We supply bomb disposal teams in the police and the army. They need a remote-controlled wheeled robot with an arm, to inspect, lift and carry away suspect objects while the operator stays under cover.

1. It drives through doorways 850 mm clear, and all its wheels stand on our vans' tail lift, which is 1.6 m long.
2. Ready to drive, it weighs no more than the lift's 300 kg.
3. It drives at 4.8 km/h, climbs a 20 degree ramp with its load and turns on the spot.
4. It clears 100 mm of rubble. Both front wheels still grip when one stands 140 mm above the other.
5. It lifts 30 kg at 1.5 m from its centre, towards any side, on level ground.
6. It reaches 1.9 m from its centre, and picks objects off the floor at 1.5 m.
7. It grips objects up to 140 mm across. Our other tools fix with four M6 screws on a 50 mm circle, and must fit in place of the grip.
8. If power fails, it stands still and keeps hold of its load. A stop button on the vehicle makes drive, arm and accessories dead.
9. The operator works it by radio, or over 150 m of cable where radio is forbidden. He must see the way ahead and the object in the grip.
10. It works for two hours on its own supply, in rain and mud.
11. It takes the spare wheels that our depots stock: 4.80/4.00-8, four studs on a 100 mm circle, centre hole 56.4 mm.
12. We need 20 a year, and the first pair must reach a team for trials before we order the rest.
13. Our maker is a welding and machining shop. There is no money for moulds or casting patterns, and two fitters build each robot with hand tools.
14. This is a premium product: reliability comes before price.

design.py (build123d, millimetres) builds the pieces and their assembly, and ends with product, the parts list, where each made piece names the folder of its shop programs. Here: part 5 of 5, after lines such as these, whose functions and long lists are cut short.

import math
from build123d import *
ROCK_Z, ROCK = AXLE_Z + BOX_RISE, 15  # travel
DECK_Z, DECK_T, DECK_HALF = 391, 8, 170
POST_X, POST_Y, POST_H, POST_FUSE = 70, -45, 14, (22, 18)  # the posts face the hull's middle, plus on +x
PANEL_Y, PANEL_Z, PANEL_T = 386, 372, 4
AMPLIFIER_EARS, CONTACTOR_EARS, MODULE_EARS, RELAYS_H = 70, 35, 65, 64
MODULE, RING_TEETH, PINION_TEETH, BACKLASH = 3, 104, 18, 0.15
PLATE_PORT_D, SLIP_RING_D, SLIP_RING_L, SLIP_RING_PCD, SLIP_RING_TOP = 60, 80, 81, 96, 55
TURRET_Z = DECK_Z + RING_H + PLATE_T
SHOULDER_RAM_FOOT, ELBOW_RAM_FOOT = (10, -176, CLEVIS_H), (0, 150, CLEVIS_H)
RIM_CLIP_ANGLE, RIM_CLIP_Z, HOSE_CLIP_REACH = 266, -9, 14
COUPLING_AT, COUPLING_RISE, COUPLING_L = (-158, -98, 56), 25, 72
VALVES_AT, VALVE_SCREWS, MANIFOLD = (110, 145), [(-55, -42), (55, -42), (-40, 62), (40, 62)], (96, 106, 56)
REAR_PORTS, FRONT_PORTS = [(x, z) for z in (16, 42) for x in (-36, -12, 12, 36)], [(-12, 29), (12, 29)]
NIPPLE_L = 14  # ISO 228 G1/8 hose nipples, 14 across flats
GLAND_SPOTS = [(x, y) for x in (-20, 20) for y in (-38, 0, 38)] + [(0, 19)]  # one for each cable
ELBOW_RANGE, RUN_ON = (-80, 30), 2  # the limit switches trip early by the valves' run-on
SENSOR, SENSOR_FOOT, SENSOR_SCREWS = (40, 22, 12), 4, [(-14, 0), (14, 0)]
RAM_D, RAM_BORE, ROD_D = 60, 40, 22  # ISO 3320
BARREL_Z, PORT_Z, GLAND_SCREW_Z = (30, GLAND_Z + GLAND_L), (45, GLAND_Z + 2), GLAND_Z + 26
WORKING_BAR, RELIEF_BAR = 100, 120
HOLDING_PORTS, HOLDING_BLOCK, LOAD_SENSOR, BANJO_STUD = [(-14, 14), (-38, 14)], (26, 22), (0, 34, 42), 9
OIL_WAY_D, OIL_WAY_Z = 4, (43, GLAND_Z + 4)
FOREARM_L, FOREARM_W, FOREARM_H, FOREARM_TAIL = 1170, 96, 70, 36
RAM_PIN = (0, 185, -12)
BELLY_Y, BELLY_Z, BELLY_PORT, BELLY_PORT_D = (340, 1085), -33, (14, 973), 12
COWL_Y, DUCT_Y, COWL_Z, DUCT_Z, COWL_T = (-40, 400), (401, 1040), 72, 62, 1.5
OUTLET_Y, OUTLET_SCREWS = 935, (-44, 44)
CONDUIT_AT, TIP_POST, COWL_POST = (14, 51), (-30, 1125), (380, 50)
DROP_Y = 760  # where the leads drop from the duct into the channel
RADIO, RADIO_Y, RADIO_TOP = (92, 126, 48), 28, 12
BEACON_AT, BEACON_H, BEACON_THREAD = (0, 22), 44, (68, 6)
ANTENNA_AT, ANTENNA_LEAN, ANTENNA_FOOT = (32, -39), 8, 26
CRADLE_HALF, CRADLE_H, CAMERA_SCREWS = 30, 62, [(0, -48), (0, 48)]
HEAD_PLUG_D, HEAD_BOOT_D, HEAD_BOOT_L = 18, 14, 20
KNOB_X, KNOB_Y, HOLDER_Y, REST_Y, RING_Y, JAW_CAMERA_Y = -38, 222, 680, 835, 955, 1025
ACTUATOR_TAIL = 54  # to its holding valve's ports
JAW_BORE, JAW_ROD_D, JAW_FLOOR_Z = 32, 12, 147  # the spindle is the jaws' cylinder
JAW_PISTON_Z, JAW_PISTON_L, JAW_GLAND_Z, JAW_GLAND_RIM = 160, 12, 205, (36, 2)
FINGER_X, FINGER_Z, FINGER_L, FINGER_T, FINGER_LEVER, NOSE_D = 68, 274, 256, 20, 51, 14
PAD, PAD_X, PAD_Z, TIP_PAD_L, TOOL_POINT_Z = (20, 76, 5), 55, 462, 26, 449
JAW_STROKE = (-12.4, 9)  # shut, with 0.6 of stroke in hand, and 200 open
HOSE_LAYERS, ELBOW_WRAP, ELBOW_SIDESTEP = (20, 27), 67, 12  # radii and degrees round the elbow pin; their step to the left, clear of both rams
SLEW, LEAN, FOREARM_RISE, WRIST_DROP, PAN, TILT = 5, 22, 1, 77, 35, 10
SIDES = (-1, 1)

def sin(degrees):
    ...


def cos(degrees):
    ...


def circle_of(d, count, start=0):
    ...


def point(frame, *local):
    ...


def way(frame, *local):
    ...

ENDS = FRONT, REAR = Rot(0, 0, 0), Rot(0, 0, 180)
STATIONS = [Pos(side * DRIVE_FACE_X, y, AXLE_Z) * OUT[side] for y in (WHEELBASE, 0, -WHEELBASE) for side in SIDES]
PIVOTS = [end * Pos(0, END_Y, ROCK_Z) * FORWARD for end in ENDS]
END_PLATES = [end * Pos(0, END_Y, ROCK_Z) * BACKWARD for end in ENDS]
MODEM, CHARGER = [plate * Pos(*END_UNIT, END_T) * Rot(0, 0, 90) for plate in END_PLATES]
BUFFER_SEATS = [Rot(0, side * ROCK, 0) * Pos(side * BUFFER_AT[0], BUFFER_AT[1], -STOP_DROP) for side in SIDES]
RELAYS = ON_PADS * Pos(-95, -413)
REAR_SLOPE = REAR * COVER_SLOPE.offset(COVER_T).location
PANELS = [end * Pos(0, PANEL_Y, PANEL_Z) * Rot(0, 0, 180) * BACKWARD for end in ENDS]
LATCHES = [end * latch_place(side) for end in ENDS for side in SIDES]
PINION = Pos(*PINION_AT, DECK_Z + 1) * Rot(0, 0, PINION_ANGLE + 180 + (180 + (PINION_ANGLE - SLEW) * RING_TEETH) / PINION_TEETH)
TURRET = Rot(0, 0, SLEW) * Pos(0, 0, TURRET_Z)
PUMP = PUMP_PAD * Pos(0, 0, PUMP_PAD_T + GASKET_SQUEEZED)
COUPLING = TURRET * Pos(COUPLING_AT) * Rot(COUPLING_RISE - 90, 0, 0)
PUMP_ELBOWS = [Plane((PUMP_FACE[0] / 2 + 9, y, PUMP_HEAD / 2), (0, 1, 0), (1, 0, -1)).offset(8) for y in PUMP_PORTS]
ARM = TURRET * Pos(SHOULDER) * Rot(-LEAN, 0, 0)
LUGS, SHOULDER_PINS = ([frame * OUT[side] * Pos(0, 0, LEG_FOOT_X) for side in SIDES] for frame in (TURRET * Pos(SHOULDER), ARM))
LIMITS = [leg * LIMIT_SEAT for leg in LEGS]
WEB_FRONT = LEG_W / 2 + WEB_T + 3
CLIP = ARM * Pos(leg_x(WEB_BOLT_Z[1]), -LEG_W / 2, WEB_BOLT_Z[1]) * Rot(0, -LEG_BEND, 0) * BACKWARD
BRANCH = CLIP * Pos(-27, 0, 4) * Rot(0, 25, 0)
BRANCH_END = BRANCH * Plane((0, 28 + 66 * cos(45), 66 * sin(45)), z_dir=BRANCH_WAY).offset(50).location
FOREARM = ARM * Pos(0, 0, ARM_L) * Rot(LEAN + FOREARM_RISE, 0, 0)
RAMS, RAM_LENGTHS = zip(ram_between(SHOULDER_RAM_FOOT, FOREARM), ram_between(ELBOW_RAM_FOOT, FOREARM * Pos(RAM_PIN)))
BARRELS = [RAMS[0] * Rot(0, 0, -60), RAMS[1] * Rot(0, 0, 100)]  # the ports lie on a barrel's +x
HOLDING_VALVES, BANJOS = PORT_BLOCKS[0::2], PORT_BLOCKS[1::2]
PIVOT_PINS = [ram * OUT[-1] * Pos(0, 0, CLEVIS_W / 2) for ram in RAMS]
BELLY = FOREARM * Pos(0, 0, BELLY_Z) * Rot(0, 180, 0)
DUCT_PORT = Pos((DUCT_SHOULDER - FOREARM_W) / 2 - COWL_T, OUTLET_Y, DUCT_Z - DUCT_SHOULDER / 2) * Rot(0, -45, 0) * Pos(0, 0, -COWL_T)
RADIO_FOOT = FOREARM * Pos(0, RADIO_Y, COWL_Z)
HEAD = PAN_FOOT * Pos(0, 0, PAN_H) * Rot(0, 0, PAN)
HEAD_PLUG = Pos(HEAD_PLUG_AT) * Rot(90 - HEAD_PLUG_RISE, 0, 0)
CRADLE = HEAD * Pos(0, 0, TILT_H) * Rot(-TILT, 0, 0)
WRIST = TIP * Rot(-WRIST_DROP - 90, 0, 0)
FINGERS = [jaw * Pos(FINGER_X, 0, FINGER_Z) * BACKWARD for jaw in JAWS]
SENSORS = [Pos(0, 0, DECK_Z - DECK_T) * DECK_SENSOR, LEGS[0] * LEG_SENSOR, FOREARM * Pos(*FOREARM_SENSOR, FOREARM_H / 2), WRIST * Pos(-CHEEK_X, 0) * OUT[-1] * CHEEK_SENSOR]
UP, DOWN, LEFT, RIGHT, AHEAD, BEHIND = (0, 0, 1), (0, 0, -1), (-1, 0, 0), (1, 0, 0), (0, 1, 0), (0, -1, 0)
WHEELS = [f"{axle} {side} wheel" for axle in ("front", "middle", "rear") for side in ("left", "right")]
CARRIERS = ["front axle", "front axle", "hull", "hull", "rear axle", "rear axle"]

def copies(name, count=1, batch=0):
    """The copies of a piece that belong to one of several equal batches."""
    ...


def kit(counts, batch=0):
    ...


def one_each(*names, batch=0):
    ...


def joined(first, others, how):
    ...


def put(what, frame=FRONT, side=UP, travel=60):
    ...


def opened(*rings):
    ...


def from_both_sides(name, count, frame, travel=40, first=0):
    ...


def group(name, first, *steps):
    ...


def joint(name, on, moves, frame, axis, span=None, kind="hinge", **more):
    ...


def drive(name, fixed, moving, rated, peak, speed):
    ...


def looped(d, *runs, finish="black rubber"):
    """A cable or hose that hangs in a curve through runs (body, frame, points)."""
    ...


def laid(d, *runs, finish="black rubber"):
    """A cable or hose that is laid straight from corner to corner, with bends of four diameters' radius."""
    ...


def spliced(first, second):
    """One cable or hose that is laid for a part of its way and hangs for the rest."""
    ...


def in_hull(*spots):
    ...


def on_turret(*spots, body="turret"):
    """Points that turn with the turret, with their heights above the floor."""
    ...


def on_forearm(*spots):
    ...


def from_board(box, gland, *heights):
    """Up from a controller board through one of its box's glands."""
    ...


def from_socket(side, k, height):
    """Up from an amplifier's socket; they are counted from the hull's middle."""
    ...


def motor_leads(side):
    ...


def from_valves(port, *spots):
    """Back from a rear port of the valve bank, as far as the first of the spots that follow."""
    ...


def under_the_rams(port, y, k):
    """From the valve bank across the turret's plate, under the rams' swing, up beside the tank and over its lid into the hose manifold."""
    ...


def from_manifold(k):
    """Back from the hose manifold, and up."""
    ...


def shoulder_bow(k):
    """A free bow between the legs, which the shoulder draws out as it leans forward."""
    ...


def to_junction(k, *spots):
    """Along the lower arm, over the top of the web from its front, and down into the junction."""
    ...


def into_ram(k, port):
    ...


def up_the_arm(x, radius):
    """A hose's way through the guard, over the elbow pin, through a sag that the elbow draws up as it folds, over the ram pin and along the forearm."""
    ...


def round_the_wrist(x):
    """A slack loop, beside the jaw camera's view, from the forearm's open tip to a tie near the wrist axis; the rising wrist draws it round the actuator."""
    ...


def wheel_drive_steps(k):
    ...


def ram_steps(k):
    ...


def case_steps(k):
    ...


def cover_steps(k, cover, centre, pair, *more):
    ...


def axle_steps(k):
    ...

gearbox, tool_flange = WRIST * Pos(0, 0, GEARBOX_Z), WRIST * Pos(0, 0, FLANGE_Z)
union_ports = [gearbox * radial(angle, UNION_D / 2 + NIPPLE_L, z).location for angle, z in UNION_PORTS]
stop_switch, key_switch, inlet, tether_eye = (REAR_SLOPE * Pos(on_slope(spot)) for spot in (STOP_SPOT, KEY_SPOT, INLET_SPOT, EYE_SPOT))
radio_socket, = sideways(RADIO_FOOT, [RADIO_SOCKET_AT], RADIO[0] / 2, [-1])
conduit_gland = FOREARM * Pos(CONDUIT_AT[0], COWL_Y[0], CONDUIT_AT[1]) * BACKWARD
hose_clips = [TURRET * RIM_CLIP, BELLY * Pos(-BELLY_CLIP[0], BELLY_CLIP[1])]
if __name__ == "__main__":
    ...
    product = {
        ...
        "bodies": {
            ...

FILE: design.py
            "turret": one_each("Slewing ring outer", "Turret plate", "Turret grommet", "Tank base", "Tank shell", "Tank lid", "Filler cap",
                               "Pump pad", "Pump gasket", "Power pack", "Valve bank", "Hose coupling", "Hose manifold", "Hose clip", "Clip screw", "Slip ring rotor")
            + kit({"Turret screw": 12, "Shoulder lug": 2, "Shoulder bush": 2, "Inner bush": 2, "Lug screw": 4, "Lug dowel": 4, "Clevis": 2, "Clevis screw": 4, "Clevis dowel": 4,
                   "Pivot pin": 2, "Pin washer": 2, "Pin nut": 2, "Hose nipple": 6, "Pump screw": 4, "Mounting screw": 10})
            + kit({"Case base": 1, "Standoff": 4, "Controller board": 1, "Board screw": 4, "Case wall": 1, "Case gasket": 2, "Case vent": 2, "Case base screw": 4, "Case lid": 1, "Lid screw": 4, "Case gland": len(GLAND_SPOTS)}, 1),
            "lower arm": one_each("Web", "Hose guard", "Conduit clip", "Conduit branch", "Elbow pin", "Long eye spacer", "Short eye spacer") + ["Tilt sensor-2", *copies("Sensor screw", 2, 1)]
            + kit({"Leg": 2, "Web bolt": 6, "Web nut": 6, "Guard screw": 2, "Guard spacer": 2, "Guard nut": 2, "Elbow sleeve": 2, "Elbow washer": 2, "Elbow nut": 2,
                   "Elbow shim": 2, "Shoulder pin": 2, "Shoulder sleeve": 2, "Shoulder nut": 2, "Limit switch": 2, "Limit screw": 4}),

            **{f"{ram} barrel": one_each("Ram barrel", "Ram cap", "Foot bush", "Holding valve", "Banjo", "Feed pipe", "Ram gland", "Gland seal", "Rod seal", "Rod wiper", batch=k)
               + kit({"Port boss": 2, "Port seal": 2, "Bolt seal": 2, "Valve bolt": 1, "Banjo bolt": 1, "Gland screw": 6}, k) for k, ram in enumerate(("shoulder", "elbow"))},
            **{f"{ram} rod": one_each("Piston", "Piston seal", "Guide ring", "Ram rod", "Rod nut", "Rod eye", "Eye bush", batch=k) for k, ram in enumerate(("shoulder", "elbow"))},
            "forearm": one_each("Forearm channel", "Belly plate", "Belly grommet", "Accessory peg", "Peg screw", "Ram pin", "Cowl", "Duct cover", "Outlet box", "Conduit gland", "Conduit nut", "Radio housing", "Radio", "Radio socket",
                                "Beacon base", "Beacon lens", "Antenna", "Antenna socket", "Pan base", "Star knob", "Accessory holder", "Arm buffer", "Eye bolt", "Jaw camera", "Wrist actuator")
            + kit({"Pivot boss": 4, "Forearm bush": 4, "Eye spacer": 2, "Skirt screw": 20, "Outlet screw": 2, "Cowl screw": 6, "Belly screw": 4, "Actuator screw": 8, "Terminal post": 2, "Terminal nut": 1,
                   "Accessory screw": 8, "Side nut": 8, "Channel nut": 2, "Belly nut": 5, "Fitting nut": 3, "Slot grommet": 1, "Duct grommet": 1, "Radio screw": 4, "Radio nut": 4, "Radio socket screw": 4})
            + ["Pin washer-3", "Pin nut-3", "Hose clip-2", "Clip screw-2", "Tilt sensor-3", *copies("Short sensor screw", 2)],
            "camera head": ["Pan head-1"],
            "camera": one_each("Tilt shaft", "Camera shelf", "Zoom camera") + kit({"Camera cheek": 2, "Shelf screw": 4, "Tilt screw": 2, "Cradle screw": 2, "Camera screw": 2}),
            "wrist": one_each("Wrist rotor", "Wrist shaft", "Roll housing", "Roll spacer", "Roll seal", "Roll gearmotor", "Union body", "Check valve") + ["Tilt sensor-4", *copies("Sensor screw", 2, 2)]
            + kit({"Wrist spacer": 2, "Cheek": 2, "Wrist cap": 2, "Wrist screw": 2, "Cheek screw": 8, "Cheek dowel": 2, "Roll bearing outer": 2, "Roll screw": 4, "Union screw": 2}),
            "gripper": one_each("Spindle", "Spindle sleeve", "Roll key", "Roll gearmotor output", "Spindle nut", "Union stem", "Stem washer", "Quill seal",
                                "Jaw gland", "Jaw gland seal", "Jaw rod seal", "Palm base", "Flange dowel", "Palm bridge")
            + kit({"Roll bearing inner": 2, "Flange screw": 4, "Palm plate": 2, "Palm screw": 8, "Finger pin": 2, "Finger clip": 2}),
            "crosshead": one_each("Jaw piston", "Jaw piston seal", "Crosshead"),
            "right finger": one_each("Finger", "Finger bush", "Jaw pad", "Tip pad"),
            "left finger": one_each("Finger", "Finger bush", "Jaw pad", "Tip pad", batch=1),
            "tool": one_each("Tool cradle", "Tool probe", "Tool cap"),
        },
        "joins": [
            # MAG fillet welds in steel, TIG in aluminium
            # Screws, wheel studs, shoulder nuts and rod ends without a locking nut are set with threadlocker, hose nipples with thread sealant
            # Deck, sills, pivot housings, gear motors and panel fittings are bedded in sealant
            # Bought bushes, seals and dowels have their interference as sold and are drawn nominal
            *joined("Floor-1", kit({"Hull side": 2, "End plate": 2, "Battery tray": 2, "Floor pad": 16}), "weld"),
            *[join for n in (1, 2) for join in (
                *joined(f"Hull side-{n}", [*copies("End plate", 2), f"Ledge-{n}", "Axle box-2"], "weld"),
                [f"Stop bar-{n}", f"End plate-{n}", "weld"], *joined("Deck-1", [f"Deck rail-{n}", f"Deck sill-{n}"], "weld"), [f"Trunnion-{n}", f"Axle box-{2 * n - 1}", "weld"],
                *joined(("Front cover-1", "Rear cover-1")[n - 1], [f"Hood-{n}", f"Hood panel-{n}", f"Hood back-{n}"], "weld"),
                *joined(f"Hood-{n}", [f"Hood panel-{n}", f"Hood back-{n}"], "weld"), [f"Vent gauze-{n}", f"Hood panel-{n}", "glue"], [f"Drain valve-{n}", "Floor-1", "press"],
                [f"Cover seal-{n}", ("Front cover-1", "Rear cover-1")[n - 1], "glue"],
                *joined(f"Pivot housing-{n}", [*copies("Pivot bush", 2, n - 1), f"Pivot seal-{n}"], "press"),
                *joined(f"Case base-{n}", copies("Standoff", 4, n - 1), "press"),
                *joined(f"Ram barrel-{n}", [f"Ram cap-{n}", *copies("Port boss", 2, n - 1)], "weld"),
                *joined(f"Feed pipe-{n}", [f"Holding valve-{n}", f"Banjo-{n}"], "crimp"),
                [f"Foot bush-{n}", f"Ram cap-{n}", "press"], [f"Eye bush-{n}", f"Rod eye-{n}", "press"], *joined(f"Shoulder lug-{n}", [f"Shoulder bush-{n}", f"Inner bush-{n}"], "press"),
                [f"Finger bush-{n}", f"Finger-{n}", "press"], *joined(f"Finger-{n}", [f"Jaw pad-{n}", f"Tip pad-{n}"], "glue"), [f"Cheek dowel-{n}", "Roll housing-1", "press"],
                [f"Roll bearing inner-{n}", "Spindle-1", "press"], [f"Rod wiper-{n}", f"Ram gland-{n}", "press"], [f"Ring dowel-{n}", "Deck-1", "press"])],
            *joined("Turret plate-1", kit({"Lug dowel": 4, "Clevis dowel": 4}), "press"),
            *joined("Wrist shaft-1", copies("Cheek", 2), "press"),
            ["Mast socket-1", "Axle box-3", "weld"],
            *joined("Tank shell-1", ["Tank base-1", "Tank lid-1", "Pump pad-1"], "weld"), ["Hose manifold-1", "Tank lid-1", "weld"],
            *joined("Forearm channel-1", kit({"Belly plate": 1, "Pivot boss": 4, "Side nut": 8, "Channel nut": 2}), "weld"),
            *joined("Belly plate-1", kit({"Belly nut": 5, "Fitting nut": 3}), "weld"),
            *[[f"Forearm bush-{n}", f"Pivot boss-{n}", "press"] for n in range(1, 5)],
            *[[f"Wheel seal-{n}", f"Bearing housing-{n}", "press"] for n in range(1, 7)],
            *[join for k in range(6) for join in joined(f"Wheel shaft-{k + 1}", copies("Wheel bearing inner", 2, k), "press")],
            ["Slip ring rotor-1", "Turret grommet-1", "press"], ["Roll seal-1", "Roll housing-1", "press"], ["Flange dowel-1", "Spindle-1", "press"], ["Conduit clip-1", "Conduit branch-1", "clamp"],
        ],
        "joints": [
            # the end axles pivot freely; the load that moves them is the ground under their tyres
            joint("front axle rock", "hull", "front axle", PIVOTS[0], UP, (-ROCK, ROCK), holds_by="load"),
            joint("rear axle rock", "hull", "rear axle", PIVOTS[1], UP, (-ROCK, ROCK), holds_by="load"),
            *[joint(wheel, carrier, wheel, Pos(station.position), LEFT) for wheel, carrier, station in zip(WHEELS, CARRIERS, STATIONS)],
            joint("turret", "hull", "turret", TURRET, UP, (-220 - SLEW, 220 - SLEW)),
            joint("pinion", "hull", "pinion", PINION, UP),
            joint("shoulder", "turret", "lower arm", ARM, RIGHT, (-25, 75)),
            # a limit switch at each end shuts the valves of both rams, so that neither can stall on the arm
            # the elbow's ram stands on the turret, so its stroke may end the travel sooner: at -58 with the shoulder at 0, and at +5 with it at 75
            joint("elbow", "lower arm", "forearm", FOREARM, RIGHT, ELBOW_RANGE, after={"shoulder": 36}),
            *[joint(f"{name} ram swing", "turret", f"{name} barrel", ram, RIGHT) for name, ram in zip(("shoulder", "elbow"), RAMS)],
            *[joint(f"{name} ram stroke", f"{name} barrel", f"{name} rod", ram, UP, kind="slide") for name, ram in zip(("shoulder", "elbow"), RAMS)],
            joint("wrist pitch", "forearm", "wrist", WRIST, RIGHT, (WRIST_DROP - 90, WRIST_DROP + 90)),
            joint("gripper roll", "wrist", "gripper", tool_flange, UP, (-360, 360)),
            joint("jaws", "gripper", "crosshead", tool_flange, UP, JAW_STROKE, "slide", after={"tool": 210}),
            joint("right finger", "gripper", "right finger", FINGERS[0], UP),
            joint("left finger", "gripper", "left finger", FINGERS[1], UP),
            joint("tool", "gripper", "tool", WRIST * Pos(0, 0, PAD_Z), UP, (0, 210), "slide", comes_out=True, holds_by=["Jaw pad-1", "Tool cradle-1"]),
            joint("camera pan", "forearm", "camera head", HEAD, UP, (-170 - PAN, 170 - PAN)),
            joint("camera tilt", "camera head", "camera", CRADLE, RIGHT, (TILT - 50, TILT + 20)),
        ],
        "stops": [{"joint": f"{end} axle rock", "at": side * ROCK, "between": [f"Axle box-{2 * k + 1}", f"Axle buffer-{2 * k + 1 + (side > 0)}"]}
                  for k, end in enumerate(("front", "rear")) for side in SIDES]
        + [{"joint": "jaws", "at": end, "between": pair} for end, pair in zip(JAW_STROKE, (copies("Tip pad", 2), ["Jaw piston-1", "Jaw gland-1"]))],
        "loops": [
            {"between": ["shoulder rod", "lower arm"], "at": point(FOREARM, SHOULDER_RAM_FOOT[0], 0, 0), "axis": way(FOREARM, *RIGHT)},
            {"between": ["elbow rod", "forearm"], "at": point(FOREARM, *RAM_PIN), "axis": way(FOREARM, *RIGHT)},
            *[{"between": ["crosshead", name], "type": "slot", "at": point(finger, -FINGER_LEVER, 0, 0), "axis": way(finger, *UP), "along": way(finger, *RIGHT)}
              for name, finger in zip(("right finger", "left finger"), FINGERS)],
        ],
        "couples": [{"follows": "pinion", "drive": "turret", "ratio": -RING_TEETH / PINION_TEETH, "between": ["Pinion-1", "Slewing ring outer-1"]}],
        "rolls": {"along": list(AHEAD), "wheels": [[wheel, f"Tyre-{k + 1}"] for k, wheel in enumerate(WHEELS)]},
        "drives": [
            # only the wheels have brakes; self-locking worms and load-holding valves hold the other axes
            *[drive(wheel, f"Wheel gearmotor-{k + 1}", f"Wheel gearmotor output-{k + 1}", 60, 90, 375) for k, wheel in enumerate(WHEELS)],  # 4.8 km/h
            drive("turret", "Slew gearmotor-1", "Slew gearmotor output-1", 300, 450, 15),
            # hydraulic axes are rated at the working pressure and peak at the relief pressure
            drive("shoulder", "Ram barrel-1", "Piston-1", 1060, 1270, 10),  # lifts by pulling 8.8 kN, on a lever of 121 at least
            drive("elbow", "Ram barrel-2", "Piston-2", 1060, 1270, 10),  # lifts by pushing 12.6 kN, on a lever of 85 at least
            drive("wrist pitch", "Wrist actuator-1", "Wrist rotor-1", 200, 240, 20),  # a vane 62 long between the rotor and a 70 bore: 256 Nm less friction
            drive("gripper roll", "Roll gearmotor-1", "Roll gearmotor output-1", 30, 50, 48),
            drive("jaws", "Spindle-1", "Jaw piston-1", 6400, 7700, 3),  # closing: 870 N on each pad, 30 mm/s between the tips
            drive("camera pan", "Pan base-1", "Pan head-1", 3, 5, 40),
            drive("camera tilt", "Pan head-1", "Tilt shaft-1", 3, 5, 30),
        ],
        "carries": [{"on": copies("Finger", 2), "newtons": 300}],
        # The end axles rock, so the hull stands on both trunnions and the middle tyres: a diamond whose edges lie 263 from the turret's axis.
        # From the slew encoder, the tilt sensors and the pressures in both chambers of each ram the controller works out the load's moment about these edges,
        # and stops slewing and reaching out at 80% of the tipping load. On level ground that allows
        #   all round: 75 kg at 0.78 m, 30 kg at 1.2 m, 21 kg at 1.5 m and 12 kg at full reach
        #   30 kg at 1.5 m within 25 degrees of ahead or astern, and at full reach within 10 degrees
        "tools": [{"on": "Palm base-1", "at": point(WRIST, 0, 0, TOOL_POINT_Z), "payload_kg": 30}],
        # Rails
        #   24 V, 200 A: two batteries in series, each with a 250 A fuse on its plus post, through isolator, main fuse and contactor to both amplifiers (6 x 32 A peak); the controller doesn't pump at that current
        #   24 V, 60 A: contactor through the pump fuse and the slip ring to the pump (45 A)
        #   24 V, 6 x 5 A: contactor to the relay box: the pan-tilt unit, and behind the arming relay the three arm outlets and two accessory sockets, each with its relay
        #   24 V, 5 A: fuse block to the hull's board and on to the turret's; their coil outputs are fed through key and stop switch, which so drop contactor, relay and valves
        #   12 V, 5 A: converter to the three cameras, both lamps and the line modem; 5 V, 0.05 A: each board's regulator to its chips and pressure sensors
        #   60 V DC, 4 A: from the console's mains unit by the tether to the charger, which keeps the batteries up with 7 A through the fuse block
        # Drivers and inputs
        #   wheel motors with brakes and Hall encoders: channels 1 to 3 of that side's amplifier, one hybrid flying lead each, plugged in at the amplifier
        #   slew motor and encoder: left amplifier, channel 4; roll motor and encoder: right amplifier, channel 4, by slip ring and trunk
        #   hull board, with its limit inputs bridged: contactor, arming relay, five outlet relays, key and stop switch
        #   turret board: eight valve coils, pump relay, oil temperature, the pump's pressure and four ram pressures
        #   limit switches, wired in series with the coils' drivers: the right one cuts elbow up and shoulder forward, the left one elbow down and shoulder back; a broken lead cuts them too
        #   one RS-485 bus: both boards, amplifiers, converter, line modem, radio, four tilt sensors, and the pump's speed controller, which gives only the flow that the valves take
        #   tether: its video and bus pairs end at the line modem, which the converter's video switch feeds
        #   turret board, radio with beacon and antenna, pan-tilt unit, arm cameras, arm tilt sensors, limit switches and outlet box: the trunk, from the slip ring through the junction on the right leg
        # Both boards are varnished against moisture
        # Plugs, hose ferrules and cable ties are left undrawn
        "cables": [
            laid(10, in_hull((POST_X, 194, 366), (POST_X, -120, 366), (POST_X, -165, 351), (POST_X, -196, 351))),  # battery link, through the cleat under the deck
            laid(10, in_hull((-POST_X, -216, 366), (-POST_X, -280, 366), (-POST_X, -345, 348), (-100, -374, 160), (-57, -374, 160)), finish="red rubber"),  # plus, through its cleat, to the fuses
            laid(10, in_hull((-57, -348, 156), (-150, -348, 156), (-165, -190, 170), (-174, -100, 190), (-137, -100, 190)), finish="red rubber"),  # fuses to contactor
            *[laid(10, in_hull((-83, -100 + 6 * side, 198), (-35, -100 + 6 * side, 198), (-30 + 6 * side, -85, 294), (side * 36, 92, 294), (side * 50, 92, 187)), finish="red rubber") for side in SIDES],
            *[laid(10, in_hull((-POST_X, 196, 351), (-POST_X, 118, 351), (side * 80, 118, 260), (side * 80, 118, 187))) for side in SIDES],  # minus to the amplifiers
            laid(6, in_hull((148, 96, 165), (179, 80, 150), (179, -250, 150), (150, -378, 154), (57, -378, 154))),  # and on to the minus bar
            *motor_leads(-1), *motor_leads(1),
            laid(7, from_socket(-1, 1, 250), in_hull((-100, 100, 338), (-100, 46, 338))),  # slew motor
            laid(6, from_board(0, 2, 160), in_hull((-60, -134, 301), (-60, -128, 250), (-92, -110, 240), (-92, -110, 213))),  # contactor coil
            laid(8, from_board(0, 0, 170), in_hull((165, -150, 311), (165, -260, 178), (150, -364, 162), (57, -364, 162))),  # the board's supply
            laid(6, from_board(0, 1, 187), in_hull((150, -160, 328), (150, -280, 300)), ("hull", stop_switch, [(0, 0, -36)])),
            laid(4, ("hull", stop_switch, [(4, -9, -18)]), ("hull", key_switch, [(-4, 9, -18)])),
            laid(8, from_board(0, 3, 166), in_hull((110, 85, 307), (110, 85, 187))),  # bus
            laid(6, in_hull((24, 110, 168), (-24, 110, 168))),
            laid(5, from_board(0, 4, 200), in_hull((135, -40, 341)), ("hull", SENSORS[0], [(0, 0, SENSOR[2])])),
            laid(6, in_hull((57, -348, 160), (148, -348, 160), (170, -250, 160), (170, 250, 160), (148, 375, 160), (57, 375, 160))),  # the converter's supply
            *[laid(5, in_hull((side * 46, 345, 171), (side * 46, 345, 300), (side * 52, 340, PANEL_Z - 10), (side * 52, PANEL_Y - 16, PANEL_Z - 10))) for side in SIDES],  # lamps
            laid(5, in_hull((30, 345, 171), (30, 345, 290), (0, 352, 325), (0, 352, PANEL_Z - 14))),  # driving camera
            laid(6, ("hull", inlet, [(0, 0, -20), (0, 0, -45)]), in_hull((-135, -300, 270), (-120, -372, 265), (-25, -356, 255), (-25, -356, 171))),
            # Relay box: its supply from the contactor, its coils from the hull's board, and its outputs to the accessory sockets and the slip ring
            laid(8, in_hull((-133, -118, 186), (-140, -200, 196), (-140, -335, 196), (-114, -391, 192)), finish="red rubber"),
            laid(7, from_board(0, 6, 170), in_hull((-20, -168, 311), (-141, -168, 270), (-141, -400, 262)), ("hull", RELAYS, [(-4, 10, RELAYS_H + 30), (-4, 10, RELAYS_H)])),
            *[laid(5, ("hull", RELAYS, [(18, -9 * side, RELAYS_H + z) for z in (0, 60)]),
                   in_hull((side * 46, -345, 305), (side * 52, -340, PANEL_Z - 10), (side * 52, 16 - PANEL_Y, PANEL_Z - 10))) for side in SIDES],
            laid(8, ("hull", RELAYS, [(-18, 10, RELAYS_H + z) for z in (0, 40)]), in_hull((-141, -335, 248), (-141, -168, 250), (-50, -156, 280), (-12, -150, 345), (-12, -38, 345))),
            # Tether: its supply to the charger and on to the fuses; its pairs to the line modem and on to the converter
            laid(6, ("hull", PANELS[1], [(5, 0, -20), (5, 0, -46)]), in_hull((14, -358, 285), (99, -360, 250)), ("hull", CHARGER, [(37, 0, 44)])),
            laid(6, ("hull", CHARGER, [(-10, 20, 44), (-10, 20, 70)]), in_hull((30, -369, 203), (30, -369, 171))),
            laid(6, ("hull", PANELS[1], [(-5, 0, -20), (-5, 0, -56)]), in_hull((-5, -330, 285), (-162, -330, 285), (-178, -250, 300), (-178, 250, 300), (-150, 365, 260), (-99, 365, 250)),
                 ("hull", MODEM, [(37, 0, 26)])),
            laid(6, ("hull", MODEM, [(-45, 0, 26), (-45, 0, 66)]), in_hull((-57, 373, 162))),
            # To the slip ring: the pump's plus, through its fuse, and minus; supply, stop loop and bus; the roll motor; 12 V, video and the converter's bus
            laid(8, in_hull((-125, -118, 200), (-125, -148, 200), (-125, -148, 167)), finish="red rubber"),
            laid(8, in_hull((-100, -144, 167), (-100, -144, 255), (-80, -100, 270), (-46, -76, 312), (-24, -32, 318)), finish="red rubber"),
            laid(8, in_hull((-62, 200, 351), (0, 110, 351), (0, SLIP_RING_D / 2, 345))),
            laid(10, from_board(0, 5, 184), in_hull((0, -SLIP_RING_D / 2, 325))),
            laid(6, from_socket(1, 1, 330), in_hull((24, 32, 330))),
            laid(7, in_hull((57, 345, 164), (140, 345, 164), (142, 200, 318), (140, 0, 330), (SLIP_RING_D / 2, 0, 330))),
            # From the slip ring
            laid(8, on_turret((-14, -8, DECK_Z + SLIP_RING_TOP), (-26, -30, 500), (-30, -46, 565), (-70, -46, 565)), finish="red rubber"),
            laid(8, on_turret((-2, -18, DECK_Z + SLIP_RING_TOP), (-6, -40, 480), (-12, -80, 507), (-40, -80, 507))),
            looped(22, on_turret((8, 8, DECK_Z + SLIP_RING_TOP), (8, 8, 466), (40, 22, 515), (72, 72, 590), (116, 112, 690)), ("lower arm", BRANCH, [(0, -40, 0), (0, -14, 0)])),  # trunk
            looped(22, ("lower arm", BRANCH, [(0, 28 + s * cos(45), s * sin(45)) for s in (110, 120)]), on_turret((96, 30, 1020), (62, 50, 1092), body="forearm"),
                   ("forearm", conduit_gland, [(0, 0, 60), (0, 0, 30), (0, 0, 5)])),
            *[looped(10, from_board(1, gland, 100, 138), on_turret(*spots), ("lower arm", BRANCH_END, [(*plug, 20), (*plug, 0)]))
              for gland, plug, spots in zip((3, 4, 2), circle_of(14, 3), ([(152, -108, 672), (158, -84, 775)], [(146, -78, 666), (144, -56, 765)], [(112, -76, 664), (126, -46, 765)]))],
            laid(8, from_board(1, 5, 172), on_turret((120, 110, 590), (120, 110, 533))),  # valve coils
            laid(6, from_board(1, 1, 160), on_turret((52, -40, 601), (50, -42, 470), (-24, -56, 470), (-32, -60, 572), (-70, -60, 572))),  # relay, speed controller and sensors of the pump
            spliced(laid(6, from_board(1, 0, 160), on_turret((90, -132, 601), (90, -140, 458), (92, -175, 458))),
                    looped(6, on_turret((94, -205, 467), (96, -230, 505), (92, -232, 585)), ("shoulder barrel", HOLDING_VALVES[0] * Pos(LOAD_SENSOR), [(0, 0, 12), (0, 0, 0)]))),
            spliced(laid(6, from_board(1, 6, 163), on_turret((106, 70, 575), (84, 190, 570))),
                    looped(6, on_turret((60, 255, 570), (12, 306, 535)), ("elbow barrel", HOLDING_VALVES[1] * Pos(LOAD_SENSOR), [(0, 0, 14), (0, 0, 0)]))),
            laid(4, ("lower arm", SENSORS[1], [(0, SENSOR[1] / 2 + y, 7) for y in (0, 14)]), *to_junction(1, (-158, WEB_FRONT, 222), (-145, WEB_FRONT, 260), (-100, WEB_FRONT, 380), (60, WEB_FRONT, 380))),
            laid(3, ("lower arm", LIMITS[0], [(0, -y, 3.5) for y in (22, 45)]), *to_junction(0, (-58, WEB_FRONT, 515), (-80, WEB_FRONT, 385), (56, WEB_FRONT, 385))),
            laid(3, ("lower arm", LIMITS[1], [(0, -y, 3.5) for y in (22, 75)]), ("lower arm", BRANCH, [(0, 28 + 72 * cos(45) + 8.5, 72 * sin(45) - 8.5)])),
            laid(4, on_forearm((14, -44, 51), (10, -20, 50), (-20, 60, 42)), ("forearm", SENSORS[2], [(0, -SENSOR[1] / 2, 7)])),
            laid(4, ("forearm", SENSORS[2], [(0, SENSOR[1] / 2, 7)]), on_forearm((-20, 200, 42), (9, DROP_Y - 30, 44), (9, DROP_Y + 50, 20), (4, 900, 8), (-38, 1000, 8)),
                 *round_the_wrist(-38)[:-1], ("wrist", WRIST, [(-50, 44, 66), (-50, 30, 84), (-50, 0, 84)]), ("wrist", SENSORS[3], [(0, -SENSOR[1] / 2, 7)])),
            laid(6, on_forearm((14, -44, 51), (14, -20, 51), (0, RADIO_Y + 14, 44), (0, RADIO_Y + 14, COWL_Z))),
            laid(3, ("forearm", RADIO_FOOT, [(*BEACON_AT, 20), (*BEACON_AT, RADIO[2] - RADIO_TOP)])),  # beacon
            laid(3, ("forearm", RADIO_FOOT, [(26, -19, 12), (*ANTENNA_AT, 12), (*ANTENNA_AT, RADIO[2] - RADIO_TOP)])),  # antenna
            laid(6, on_forearm((14, -44, 51), (14, 60, 48), (15, DROP_Y - 30, 44), (15, DROP_Y + 50, 20), (24, 1000, 18)), *round_the_wrist(26), ("wrist", gearbox, [(26, 44, 0)])),  # roll motor
            laid(4, on_forearm((14, -44, 51), (22, 60, 44), (21, DROP_Y - 30, 44), (21, DROP_Y + 50, 18), (*BELLY_PORT, 6), (*BELLY_PORT, -64), (14, JAW_CAMERA_Y - 35, -64))),
            laid(4, on_forearm((14, -44, 51), (6, 90, 44), (6, 200, 44), (-10, 400, 42), (-10, OUTLET_Y - 30, 40), (-26.5, OUTLET_Y, 39), (-FOREARM_W / 2 - COWL_T, OUTLET_Y, 62))),
            laid(5, ("forearm", radio_socket, [(0, -3, -15), (0, -3, -8)])),
            looped(10, ("forearm", radio_socket, [(0, 0, 20.5), (0, 0, 30)]), on_forearm((-104, 85, 82), (-95, 200, 56), (-88, 300, 46), (-75, 372, 62), (-52, 372, 104)),
                   ("camera head", HEAD, [(-8, 50, 12), (-8, 30, 14)])),  # pan-tilt unit
            looped(10, ("camera", CRADLE, [(0, -88, CRADLE_H + 32), (0, -94, CRADLE_H + 32), (18, -136, CRADLE_H + 4)]), ("camera head", HEAD, [(40, -116, 85), (44, -50, 52)]),
                   ("camera head", HEAD * HEAD_PLUG, [(0, 0, HEAD_BOOT_L + z) for z in (6, 0)])),  # zoom camera: a free loop along the head's right side takes the tilt
            looped(4, ("camera", CRADLE, [(-10, -68, CRADLE_H + 54), (-10, -100, CRADLE_H + 46)]), ("camera head", HEAD, [(10, -140, 160), (10, -159, 130), (10, -144, 93), (10, -90, 64), (10, -76, 62)])),
            looped(3, on_forearm((-58, 883, 56), (-50, 850, 60), (-24, 840, 84), (-14, 928, 139), (-8, 1036, 160), (-2, 1106, 133), (0, 1112, 80), (*TIP_POST, 51)), finish="red rubber"),
            looped(3, ("gripper", WRIST, [(30, 14, 226), (87, 40, 218), (126, 40, 274), (120, 40, 326)]), ("tool", WRIST, [(60, 38, 338), (20, 20, 345)]), finish="red rubber"),
            # Hoses: pressure and return between pump and valves, two to each ram, two to the wrist, and two by the check valve and the union to the jaws
            *[laid(9, from_valves(port, (8, 34, TURRET_Z + REAR_PORTS[port][1])), ("turret", PUMP * elbow.location, [(0, 0, NIPPLE_L)])) for port, elbow in zip((7, 3), PUMP_ELBOWS)],
            *[spliced(laid(8, from_valves(k + 1, (4, 53 - 9 * k, 457), (-34, 34 - 9 * k, 457), (-34, 30 - 10 * k, 560))),
                      looped(8, on_turret((-38, -8, 596 - 9 * k), (-42 - 9 * k, -60, 592), (-42 - 9 * k, -160, 584), (-26 + 6 * k, -232 + 20 * k, 566 + 14 * k)), into_ram(0, k))) for k in range(2)],
            *[looped(8, ("turret", TURRET * Pos(VALVES_AT), [(x, MANIFOLD[1] / 2 + NIPPLE_L + y, z) for y in (0, 10)]),
                     on_turret((100 + 22 * k, 270 + 14 * k, 490), (84 + 10 * k, 274 + 22 * k, 550 + 14 * k), (56, 244 + 12 * k, 540 + 20 * k)), into_ram(1, k)) for k, (x, z) in enumerate(FRONT_PORTS)],
            *[under_the_rams(4 + k, 56 - 7 * k, k) for k in range(3)],
            *[looped(6, from_manifold(k), *shoulder_bow(k), *up_the_arm(x, HOSE_LAYERS[0]), on_forearm((x, 1040, 12), (end, 1085, 8), (end, FOREARM_L - ACTUATOR_TAIL - NIPPLE_L, 8)))
              for k, x, end in ((1, -22, -14), (2, -12, 10))],
            looped(6, from_manifold(0), *shoulder_bow(0), *up_the_arm(-12, HOSE_LAYERS[1]), on_forearm((18, 1030, 27)), *round_the_wrist(40),
                   ("wrist", WRIST, [(49, 44, 100), (48, 44, 130), (46, 44, 150)])),
            spliced(laid(6, ("turret", TURRET * Pos(VALVES_AT), [(REAR_PORTS[0][0], -MANIFOLD[1] / 2 - NIPPLE_L - y, REAR_PORTS[0][1]) for y in (0, 10)]),
                         on_turret((58, 44, 445), (50, -70, 445), (-44, -150, 446)), ("turret", hose_clips[0], [(x, HOSE_CLIP_REACH, 5) for x in (-34, 6)])),
                    looped(6, ("turret", hose_clips[0], [(x, HOSE_CLIP_REACH, 5) for x in (8, 10)]),
                           on_turret((40, -214, 456), (72, -226, 495), (45, -250, 535), (-20, -232, 520), (-90, -205, 481), (-150, -177, 460)), ("turret", COUPLING, [(0, 0, -12), (0, 0, 0)]))),
            looped(6, ("turret", COUPLING, [(0, 0, COUPLING_L + z) for z in (0, 12)]), *shoulder_bow(3), *up_the_arm(-22, HOSE_LAYERS[1]), on_forearm((10, 1036, 27)), *round_the_wrist(33),
                   ("wrist", WRIST, [(39, 44, 88), (39, 44, 130), (36, 44, 148)])),
            *[looped(6, ("wrist", WRIST, spots), ("wrist", port, [(0, 0, 8), (0, 0, 0)]))
              for port, spots in zip(union_ports, ([(38, 62, 148), (39, 62, 130), (39, 68, 92), (20, 66, 70)], [(47, 60, 152), (49, 60, 130), (52, 58, 88), (48, 40, 52)]))],
        ],
        "order": [
            *[step for k in range(6) for step in wheel_drive_steps(k)],
            *ram_steps(0), *ram_steps(1), case_steps(0), case_steps(1),
            *[group(f"pivot {k + 1}", f"Pivot housing-{k + 1}", put(f"Pivot bush-{2 * k + 1}", pivot, DOWN), put(f"Pivot bush-{2 * k + 2}", pivot),
                    put(f"Grease nipple-{k + 1}")) for k, pivot in enumerate(PIVOTS)],
            group("front axle", "Axle box-1", put("Trunnion-1", side=BEHIND), *axle_steps(0)),
            group("rear axle", "Axle box-3", put("Trunnion-2", side=AHEAD), put("Mast socket-1", side=BEHIND), *axle_steps(2)),
            cover_steps(0, "Front cover", "Driving camera", "Lamp"),
            cover_steps(1, "Rear cover", "Tether socket", "Accessory socket", put(one_each("Charging inlet", "Stop switch", "Key switch"), REAR_SLOPE), put("Tether eye-1", REAR_SLOPE, AHEAD),
                        put(copies("Inlet screw", 4), REAR_SLOPE), put(copies("Tether eye screw", 2), REAR_SLOPE, UP, 20),
                        put(kit({"Switch nut": 2, "Inlet nut": 4, "Tether eye nut": 2}), REAR_SLOPE, DOWN)),
            group("slew drive", one_each("Slew gearmotor", "Slew gearmotor output"), put("Pinion key-1", PINION, RIGHT)),
            group("deck", "Deck-1", put(kit({"Deck rail": 2, "Deck sill": 2})), put(copies("Ring dowel", 2)), put(one_each("Slewing ring inner", "Slewing ring outer")), put(copies("Ring screw", 12), side=DOWN),
                  put("@slew drive", side=DOWN), put(copies("Slew screw", 3)), put("Pinion-1"), put("Pinion washer-1"), put("Pinion screw-1"),
                  put("Tilt sensor-1", side=DOWN), put(copies("Sensor screw", 2), side=DOWN), put("Cable cleat-1", side=DOWN), put(copies("Cleat screw", 2), side=DOWN),
                  put("Gear guard-1"), put(copies("Gear guard screw", 4)), put(one_each("Slip ring stator", "Slip ring rotor"), travel=120), put(copies("Slip ring screw", 4))),
            *[group(f"lug-{k + 1}", f"Shoulder lug-{k + 1}", *[{"put": [f"{bush} bush-{k + 1}"], "path": [way(lug, 0, 0, out), [0, 0, 60]]} for bush, out in (("Shoulder", -16), ("Inner", 12))])
              for k, lug in enumerate(LUGS)],
            group("turret plate", "Turret plate-1", put("Turret grommet-1"), put(copies("Clevis dowel", 4)), put(copies("Clevis", 2)), put(copies("Clevis screw", 4), side=DOWN),
                  *from_both_sides("Lug dowel", 2, TURRET), *from_both_sides("@lug", 1, TURRET), *from_both_sides("Lug screw", 2, TURRET),
                  put("Hose clip-1", hose_clips[0]), put("Clip screw-1", hose_clips[0])),
            group("tank", "Tank base-1", put("Tank shell-1"), put("Pump pad-1", PUMP), put("Tank lid-1"), put("Hose manifold-1"), put("Filler cap-1"),
                  put(copies("Hose nipple", 3), TURRET, BEHIND), put(copies("Hose nipple", 3, 1), TURRET, AHEAD), put("Pump gasket-1", PUMP)),
            *[group(f"leg-{k + 1}", f"Leg-{k + 1}", put(f"Limit switch-{k + 1}", limit), put(copies("Limit screw", 2, k), limit)) for k, limit in enumerate(LIMITS)],
            # the web's bolts are tightened with a bar through each pair of the legs' bores, and gauges between their pads
            group("lower arm", "Web-1", put("@leg-1", ARM, BEHIND), put("@leg-2", ARM, BEHIND), put(copies("Web bolt", 6), ARM, AHEAD, 80),
                  put([*copies("Web nut", 4), "Web nut-6"], ARM, BEHIND), group("junction", "Conduit branch-1", put("Conduit clip-1", CLIP, BEHIND)), put("@junction", ARM, BEHIND),
                  put("Web nut-5", ARM, BEHIND), put(copies("Guard spacer", 2), ARM, BEHIND), put("Hose guard-1", ARM, BEHIND),
                  put(copies("Guard screw", 2), ARM, BEHIND), put(copies("Guard nut", 2), ARM, AHEAD), put("Tilt sensor-2", ARM, RIGHT), put(copies("Sensor screw", 2, 1), ARM, RIGHT)),
            group("camera", "Camera shelf-1", put("Zoom camera-1", CRADLE), put(copies("Camera screw", 2), CRADLE, DOWN),
                  *from_both_sides("Camera cheek", 1, CRADLE), *from_both_sides("Shelf screw", 2, CRADLE)),
            group("cowl", "Cowl-1", put("Conduit gland-1", conduit_gland), put("Conduit nut-1", conduit_gland, DOWN, 20),
                  put("Terminal post-2", FOREARM, LEFT), put("Terminal nut-1", FOREARM, RIGHT, 20), put("Radio-1", FOREARM), put("Radio housing-1", FOREARM),
                  put(one_each("Pan base", "Pan head", "Tilt shaft"), FOREARM), put(copies("Cowl screw", 6), FOREARM, DOWN, 70), put(copies("Radio screw", 4), FOREARM, UP, 70),
                  put(copies("Radio nut", 4), FOREARM, DOWN), put("Radio socket-1", FOREARM, LEFT), put(copies("Radio socket screw", 4), FOREARM, LEFT),
                  put("Beacon base-1", FOREARM), put("Beacon lens-1", FOREARM), put("Antenna socket-1", FOREARM), put("Antenna-1", FOREARM, UP, 110), put("@camera", CRADLE),
                  *from_both_sides("Tilt screw", 1, CRADLE, 25), *from_both_sides("Cradle screw", 1, CRADLE, 25)),
            group("belly", "Belly plate-1", put(kit({"Belly nut": 5, "Fitting nut": 3}), FOREARM)),
            group("forearm", "Forearm channel-1", put(kit({"Side nut": 8, "Channel nut": 1}), FOREARM, RIGHT, 20), put("Channel nut-2", FOREARM, DOWN, 80), put("@belly", FOREARM, DOWN),
                  *from_both_sides("Pivot boss", 1, FOREARM), *from_both_sides("Pivot boss", 1, FOREARM, first=2),
                  *from_both_sides("Forearm bush", 1, FOREARM), *from_both_sides("Forearm bush", 1, FOREARM, first=2), put("Tilt sensor-3", FOREARM), put(copies("Short sensor screw", 2), FOREARM),
                  put(one_each("Wrist actuator", "Wrist rotor"), FOREARM, AHEAD, 100), *from_both_sides("Actuator screw", 4, FOREARM),
                  put(one_each("Star knob", "Accessory holder", "Arm buffer", "Eye bolt", "Jaw camera"), BELLY), put(copies("Belly screw", 4), BELLY), put("Hose clip-2", BELLY), put("Clip screw-2", BELLY),
                  put("Belly grommet-1", BELLY), put("Slot grommet-1", FOREARM), put(["Accessory peg-1", *copies("Accessory screw", 8)], FOREARM, LEFT), put("Peg screw-1", FOREARM, LEFT),
                  put("Terminal post-1", FOREARM), put("@cowl", FOREARM), put("Duct cover-1", FOREARM), *from_both_sides("Skirt screw", 9, FOREARM), put(copies("Skirt screw", 2, 9), FOREARM, RIGHT),
                  put("Duct grommet-1", FOREARM * DUCT_PORT), put("Outlet box-1", FOREARM, LEFT), put(copies("Outlet screw", 2), FOREARM, LEFT)),
            *[group(f"finger {k + 1}", f"Finger-{k + 1}", put(f"Finger bush-{k + 1}", finger), put(one_each("Jaw pad", "Tip pad", batch=k), finger, LEFT)) for k, finger in enumerate(FINGERS)],
            group("union", one_each("Union body", "Union stem"), put("Stem washer-1", WRIST, UP, 110), opened("Quill seal-1")),
            group("jaw piston", "Jaw piston-1", opened("Jaw piston seal-1")), group("jaw gland", "Jaw gland-1", opened("Jaw gland seal-1", "Jaw rod seal-1")),

            group("gripper", "Roll housing-1", *from_both_sides("Cheek dowel", 1, WRIST), put("Roll seal-1", WRIST),
                  put(one_each("Roll bearing inner", "Roll bearing outer", batch=1), WRIST, DOWN, 80), put(one_each("Roll spacer", "Spindle sleeve"), WRIST, DOWN),
                  put(one_each("Roll bearing inner", "Roll bearing outer"), WRIST, DOWN), put("Spindle-1", WRIST, UP, 140), put("Roll key-1", WRIST, RIGHT),
                  put(one_each("Roll gearmotor", "Roll gearmotor output"), WRIST, DOWN, 120), put(copies("Roll screw", 4), WRIST, DOWN, 70), put("Spindle nut-1", WRIST, DOWN),
                  put("@union", WRIST, DOWN, 110), put(copies("Union screw", 2), WRIST, DOWN), put("Check valve-1", WRIST, AHEAD),
                  put("@jaw piston", WRIST, UP, 70), put("@jaw gland", WRIST, UP, 80), put("Flange dowel-1", WRIST), put("Palm base-1", WRIST, UP, 80),
                  put(copies("Flange screw", 4), WRIST), put("Crosshead-1", WRIST), put("Palm plate-1", WRIST, BEHIND), put("Palm bridge-1", WRIST, AHEAD),
                  put(copies("Palm screw", 4), WRIST, BEHIND), put("@finger 1", WRIST, AHEAD), put("@finger 2", WRIST, AHEAD), put("Palm plate-2", WRIST, AHEAD),
                  put(copies("Palm screw", 4, 1), WRIST, AHEAD), put(copies("Finger pin", 2), WRIST, AHEAD), put(copies("Finger clip", 2), WRIST, LEFT, 20)),
            group("left cheek", "Cheek-1", put("Wrist shaft-1", WRIST, RIGHT), put("Wrist cap-1", WRIST, LEFT), put("Wrist screw-1", WRIST, LEFT), put("Wrist spacer-1", WRIST, RIGHT, 140),
                  put("Tilt sensor-4", SENSORS[3]), put(copies("Sensor screw", 2, 2), SENSORS[3])),
            {"put": ["Floor-1"]},
            put(kit({"Battery tray": 2, "Floor pad": 16})), put(copies("Hull side", 2)), put("End plate-1", side=AHEAD), put("End plate-2", side=BEHIND),
            put("Axle box-2", side=RIGHT, travel=400), put(copies("Ledge", 2)), put("Stop bar-1", side=AHEAD), put("Stop bar-2", side=BEHIND),
            put("Box grommet-1", side=AHEAD, travel=20), put(copies("Drain valve", 2), side=DOWN), put("Relay box-1", travel=160), *axle_steps(1),
            *[put(f"Axle buffer-{2 * k + j + 1}", end * seat) for k, end in enumerate(ENDS) for j, seat in enumerate(BUFFER_SEATS)],
            *[step for k, (plate, unit) in enumerate(zip(END_PLATES, one_each("Line modem", "Tether charger"))) for step in (
                put(unit, travel=170), {"put": copies("End screw", 2, k), "path": [way(plate, 0, 0, 60), [0, 0, 190]]}, put(f"Hull vent-{k + 1}", plate, DOWN), put(f"Vent nut-{k + 1}", plate))],
            put([*copies("Drive amplifier", 2), *one_each("Contactor", "Pump fuse", "Converter", "Fuse block")], travel=160), put(copies("Floor screw", 14), travel=160),
            put("@control box 1", travel=280), put(copies("Hull box screw", 2), travel=280),
            *[step for k, (end, pivot) in enumerate(zip(("front", "rear"), PIVOTS)) for step in (
                put(f"@pivot {k + 1}", pivot, DOWN), put(copies("Pivot screw", 4, k), pivot), put(f"Pivot seal-{k + 1}", pivot), put(f"@{end} axle", pivot, UP, 120),
                put(f"Thrust washer-{k + 1}", pivot, DOWN, 30), put(f"Trunnion nut-{k + 1}", pivot, DOWN, 30))],
            put("@deck", travel=140), put(copies("Deck screw", 8)), put(copies("Battery", 2), travel=280), put(copies("Battery tie", 4), travel=280),
            put(copies("Battery bar", 2)), put(copies("Battery nut", 4)), put(copies("Terminal fuse", 2)), put("Cable cleat-2"), put(copies("Cleat screw", 2, 1)),
            put("@front cover", travel=130), put("@rear cover", travel=130),
            *[step for k, latch in enumerate(LATCHES) for step in (put(f"Latch-{k + 1}", latch, (0, 1, 1), 30), put(copies("Latch screw", 2, k), latch, UP, 20))],
            put("@turret plate"), put(copies("Turret screw", 12)), put("@lower arm", travel=80),
            *[step for k, pin in enumerate(SHOULDER_PINS) for step in (put(f"Shoulder pin-{k + 1}", pin, UP, 70), put(f"Shoulder sleeve-{k + 1}", pin, DOWN, 30), put(f"Shoulder nut-{k + 1}", pin, DOWN, 25))],
            put("@ram 1", RAMS[0]), put("@ram 2", RAMS[1]),
            *[step for k, pin in enumerate(PIVOT_PINS) for step in (put(f"Pivot pin-{k + 1}", pin, UP, 70), put(f"Pin washer-{k + 1}", pin, DOWN, 25), put(f"Pin nut-{k + 1}", pin, DOWN, 25))],
            put("@tank", TURRET, AHEAD, 450), put("Valve bank-1", TURRET, AHEAD, 200), put("@control box 2", TURRET, BEHIND, 260),
            *[{"put": copies("Mounting screw", 2, k), "path": [[0, 0, lift], way(TURRET, -40, 0, 0), way(TURRET, 0, 250, 0)]} for k, lift in enumerate((160, 180))],
            {"put": copies("Mounting screw", 4, 1), "path": [[0, 0, 120], way(TURRET, 0, 250, 0)]}, put(copies("Mounting screw", 2, 4), travel=150),
            {"put": ["Power pack-1"], "path": [way(PUMP, 0, 0, 90), way(TURRET, -200, 0, 0)]}, put(copies("Pump screw", 4), PUMP, UP, 220), put("Hose coupling-1", TURRET, LEFT),
            put("@forearm", travel=100), put(copies("Eye spacer", 2), FOREARM, DOWN), put([*one_each("Long eye spacer", "Short eye spacer"), *copies("Elbow shim", 2)], FOREARM, BEHIND),
            put("Elbow pin-1", FOREARM, LEFT, 240), *from_both_sides("Elbow sleeve", 1, FOREARM, 70),
            *from_both_sides("Elbow washer", 1, FOREARM), *from_both_sides("Elbow nut", 1, FOREARM),
            put("Ram pin-1", FOREARM, LEFT, 140), put("Pin washer-3", FOREARM, RIGHT), put("Pin nut-3", FOREARM, RIGHT),
            put("@left cheek", WRIST, LEFT, 140), put("Wrist spacer-2", WRIST, RIGHT), put("@gripper", WRIST, RIGHT, 160), put("Cheek-2", WRIST, RIGHT),
            put("Wrist cap-2", WRIST, RIGHT), put("Wrist screw-2", WRIST, RIGHT), *from_both_sides("Cheek screw", 4, WRIST),  # the cap's screw draws the right cheek home
            *[step for k, station in enumerate(STATIONS) for step in (put(one_each("Rim", "Tyre", batch=k), station, UP, 130), put(copies("Wheel nut", 4, k), station))],
            put(one_each("Tool cradle", "Tool probe", "Tool cap"), WRIST, UP, 210),
        ],
        "show": [
            {"move": {"shoulder": 74, "elbow": -73, "wrist pitch": 74, "camera pan": -PAN}, "seconds": 1.4},
            {"move": {"roll": 500}, "seconds": 1.2},
            {"move": {"turret": 40, "shoulder": 30, "elbow": -15, "gripper roll": 180, "camera tilt": -15}, "seconds": 1.2},
            {"move": {"shoulder": -7, "elbow": 0, "wrist pitch": -7}, "seconds": 1.2},
            {"move": {"jaws": JAW_STROKE[1], "tool": 4}, "seconds": 0.6},
            {"move": {"jaws": 0}, "seconds": 0.6},
            {"move": {"turret": 0, "shoulder": 20, "elbow": 10, "wrist pitch": 40, "gripper roll": 0, "roll": 0}, "seconds": 1.4},
        ],
        "spec": {
            "grams": 230000, "volts": 24, "mates": [["Hub-1", "PCD 100"]], "loads": [{"in": barrel, "bar": RELIEF_BAR} for barrel in (*copies("Ram barrel", 2), "Spindle-1")],
            "flows": [{"of": "hydraulic oil", "bar": WORKING_BAR, "in": point(barrel, RAM_D / 2 + 1.5, 0, port), "out": point(barrel, -RAM_BORE / 2 + 3, 0, room), "bore": OIL_WAY_D}
                      for barrel in BARRELS for port, room in zip(PORT_Z, OIL_WAY_Z)]
            + [{"of": "hydraulic oil", "bar": WORKING_BAR, "in": point(port, 0, 0, -2), "out": point(WRIST, JAW_BORE / 2 - 3, 0, room), "bore": 2}
               for port, room in zip(union_ports, (JAW_FLOOR_Z + 5, JAW_GLAND_Z - 5))],
        },
    }
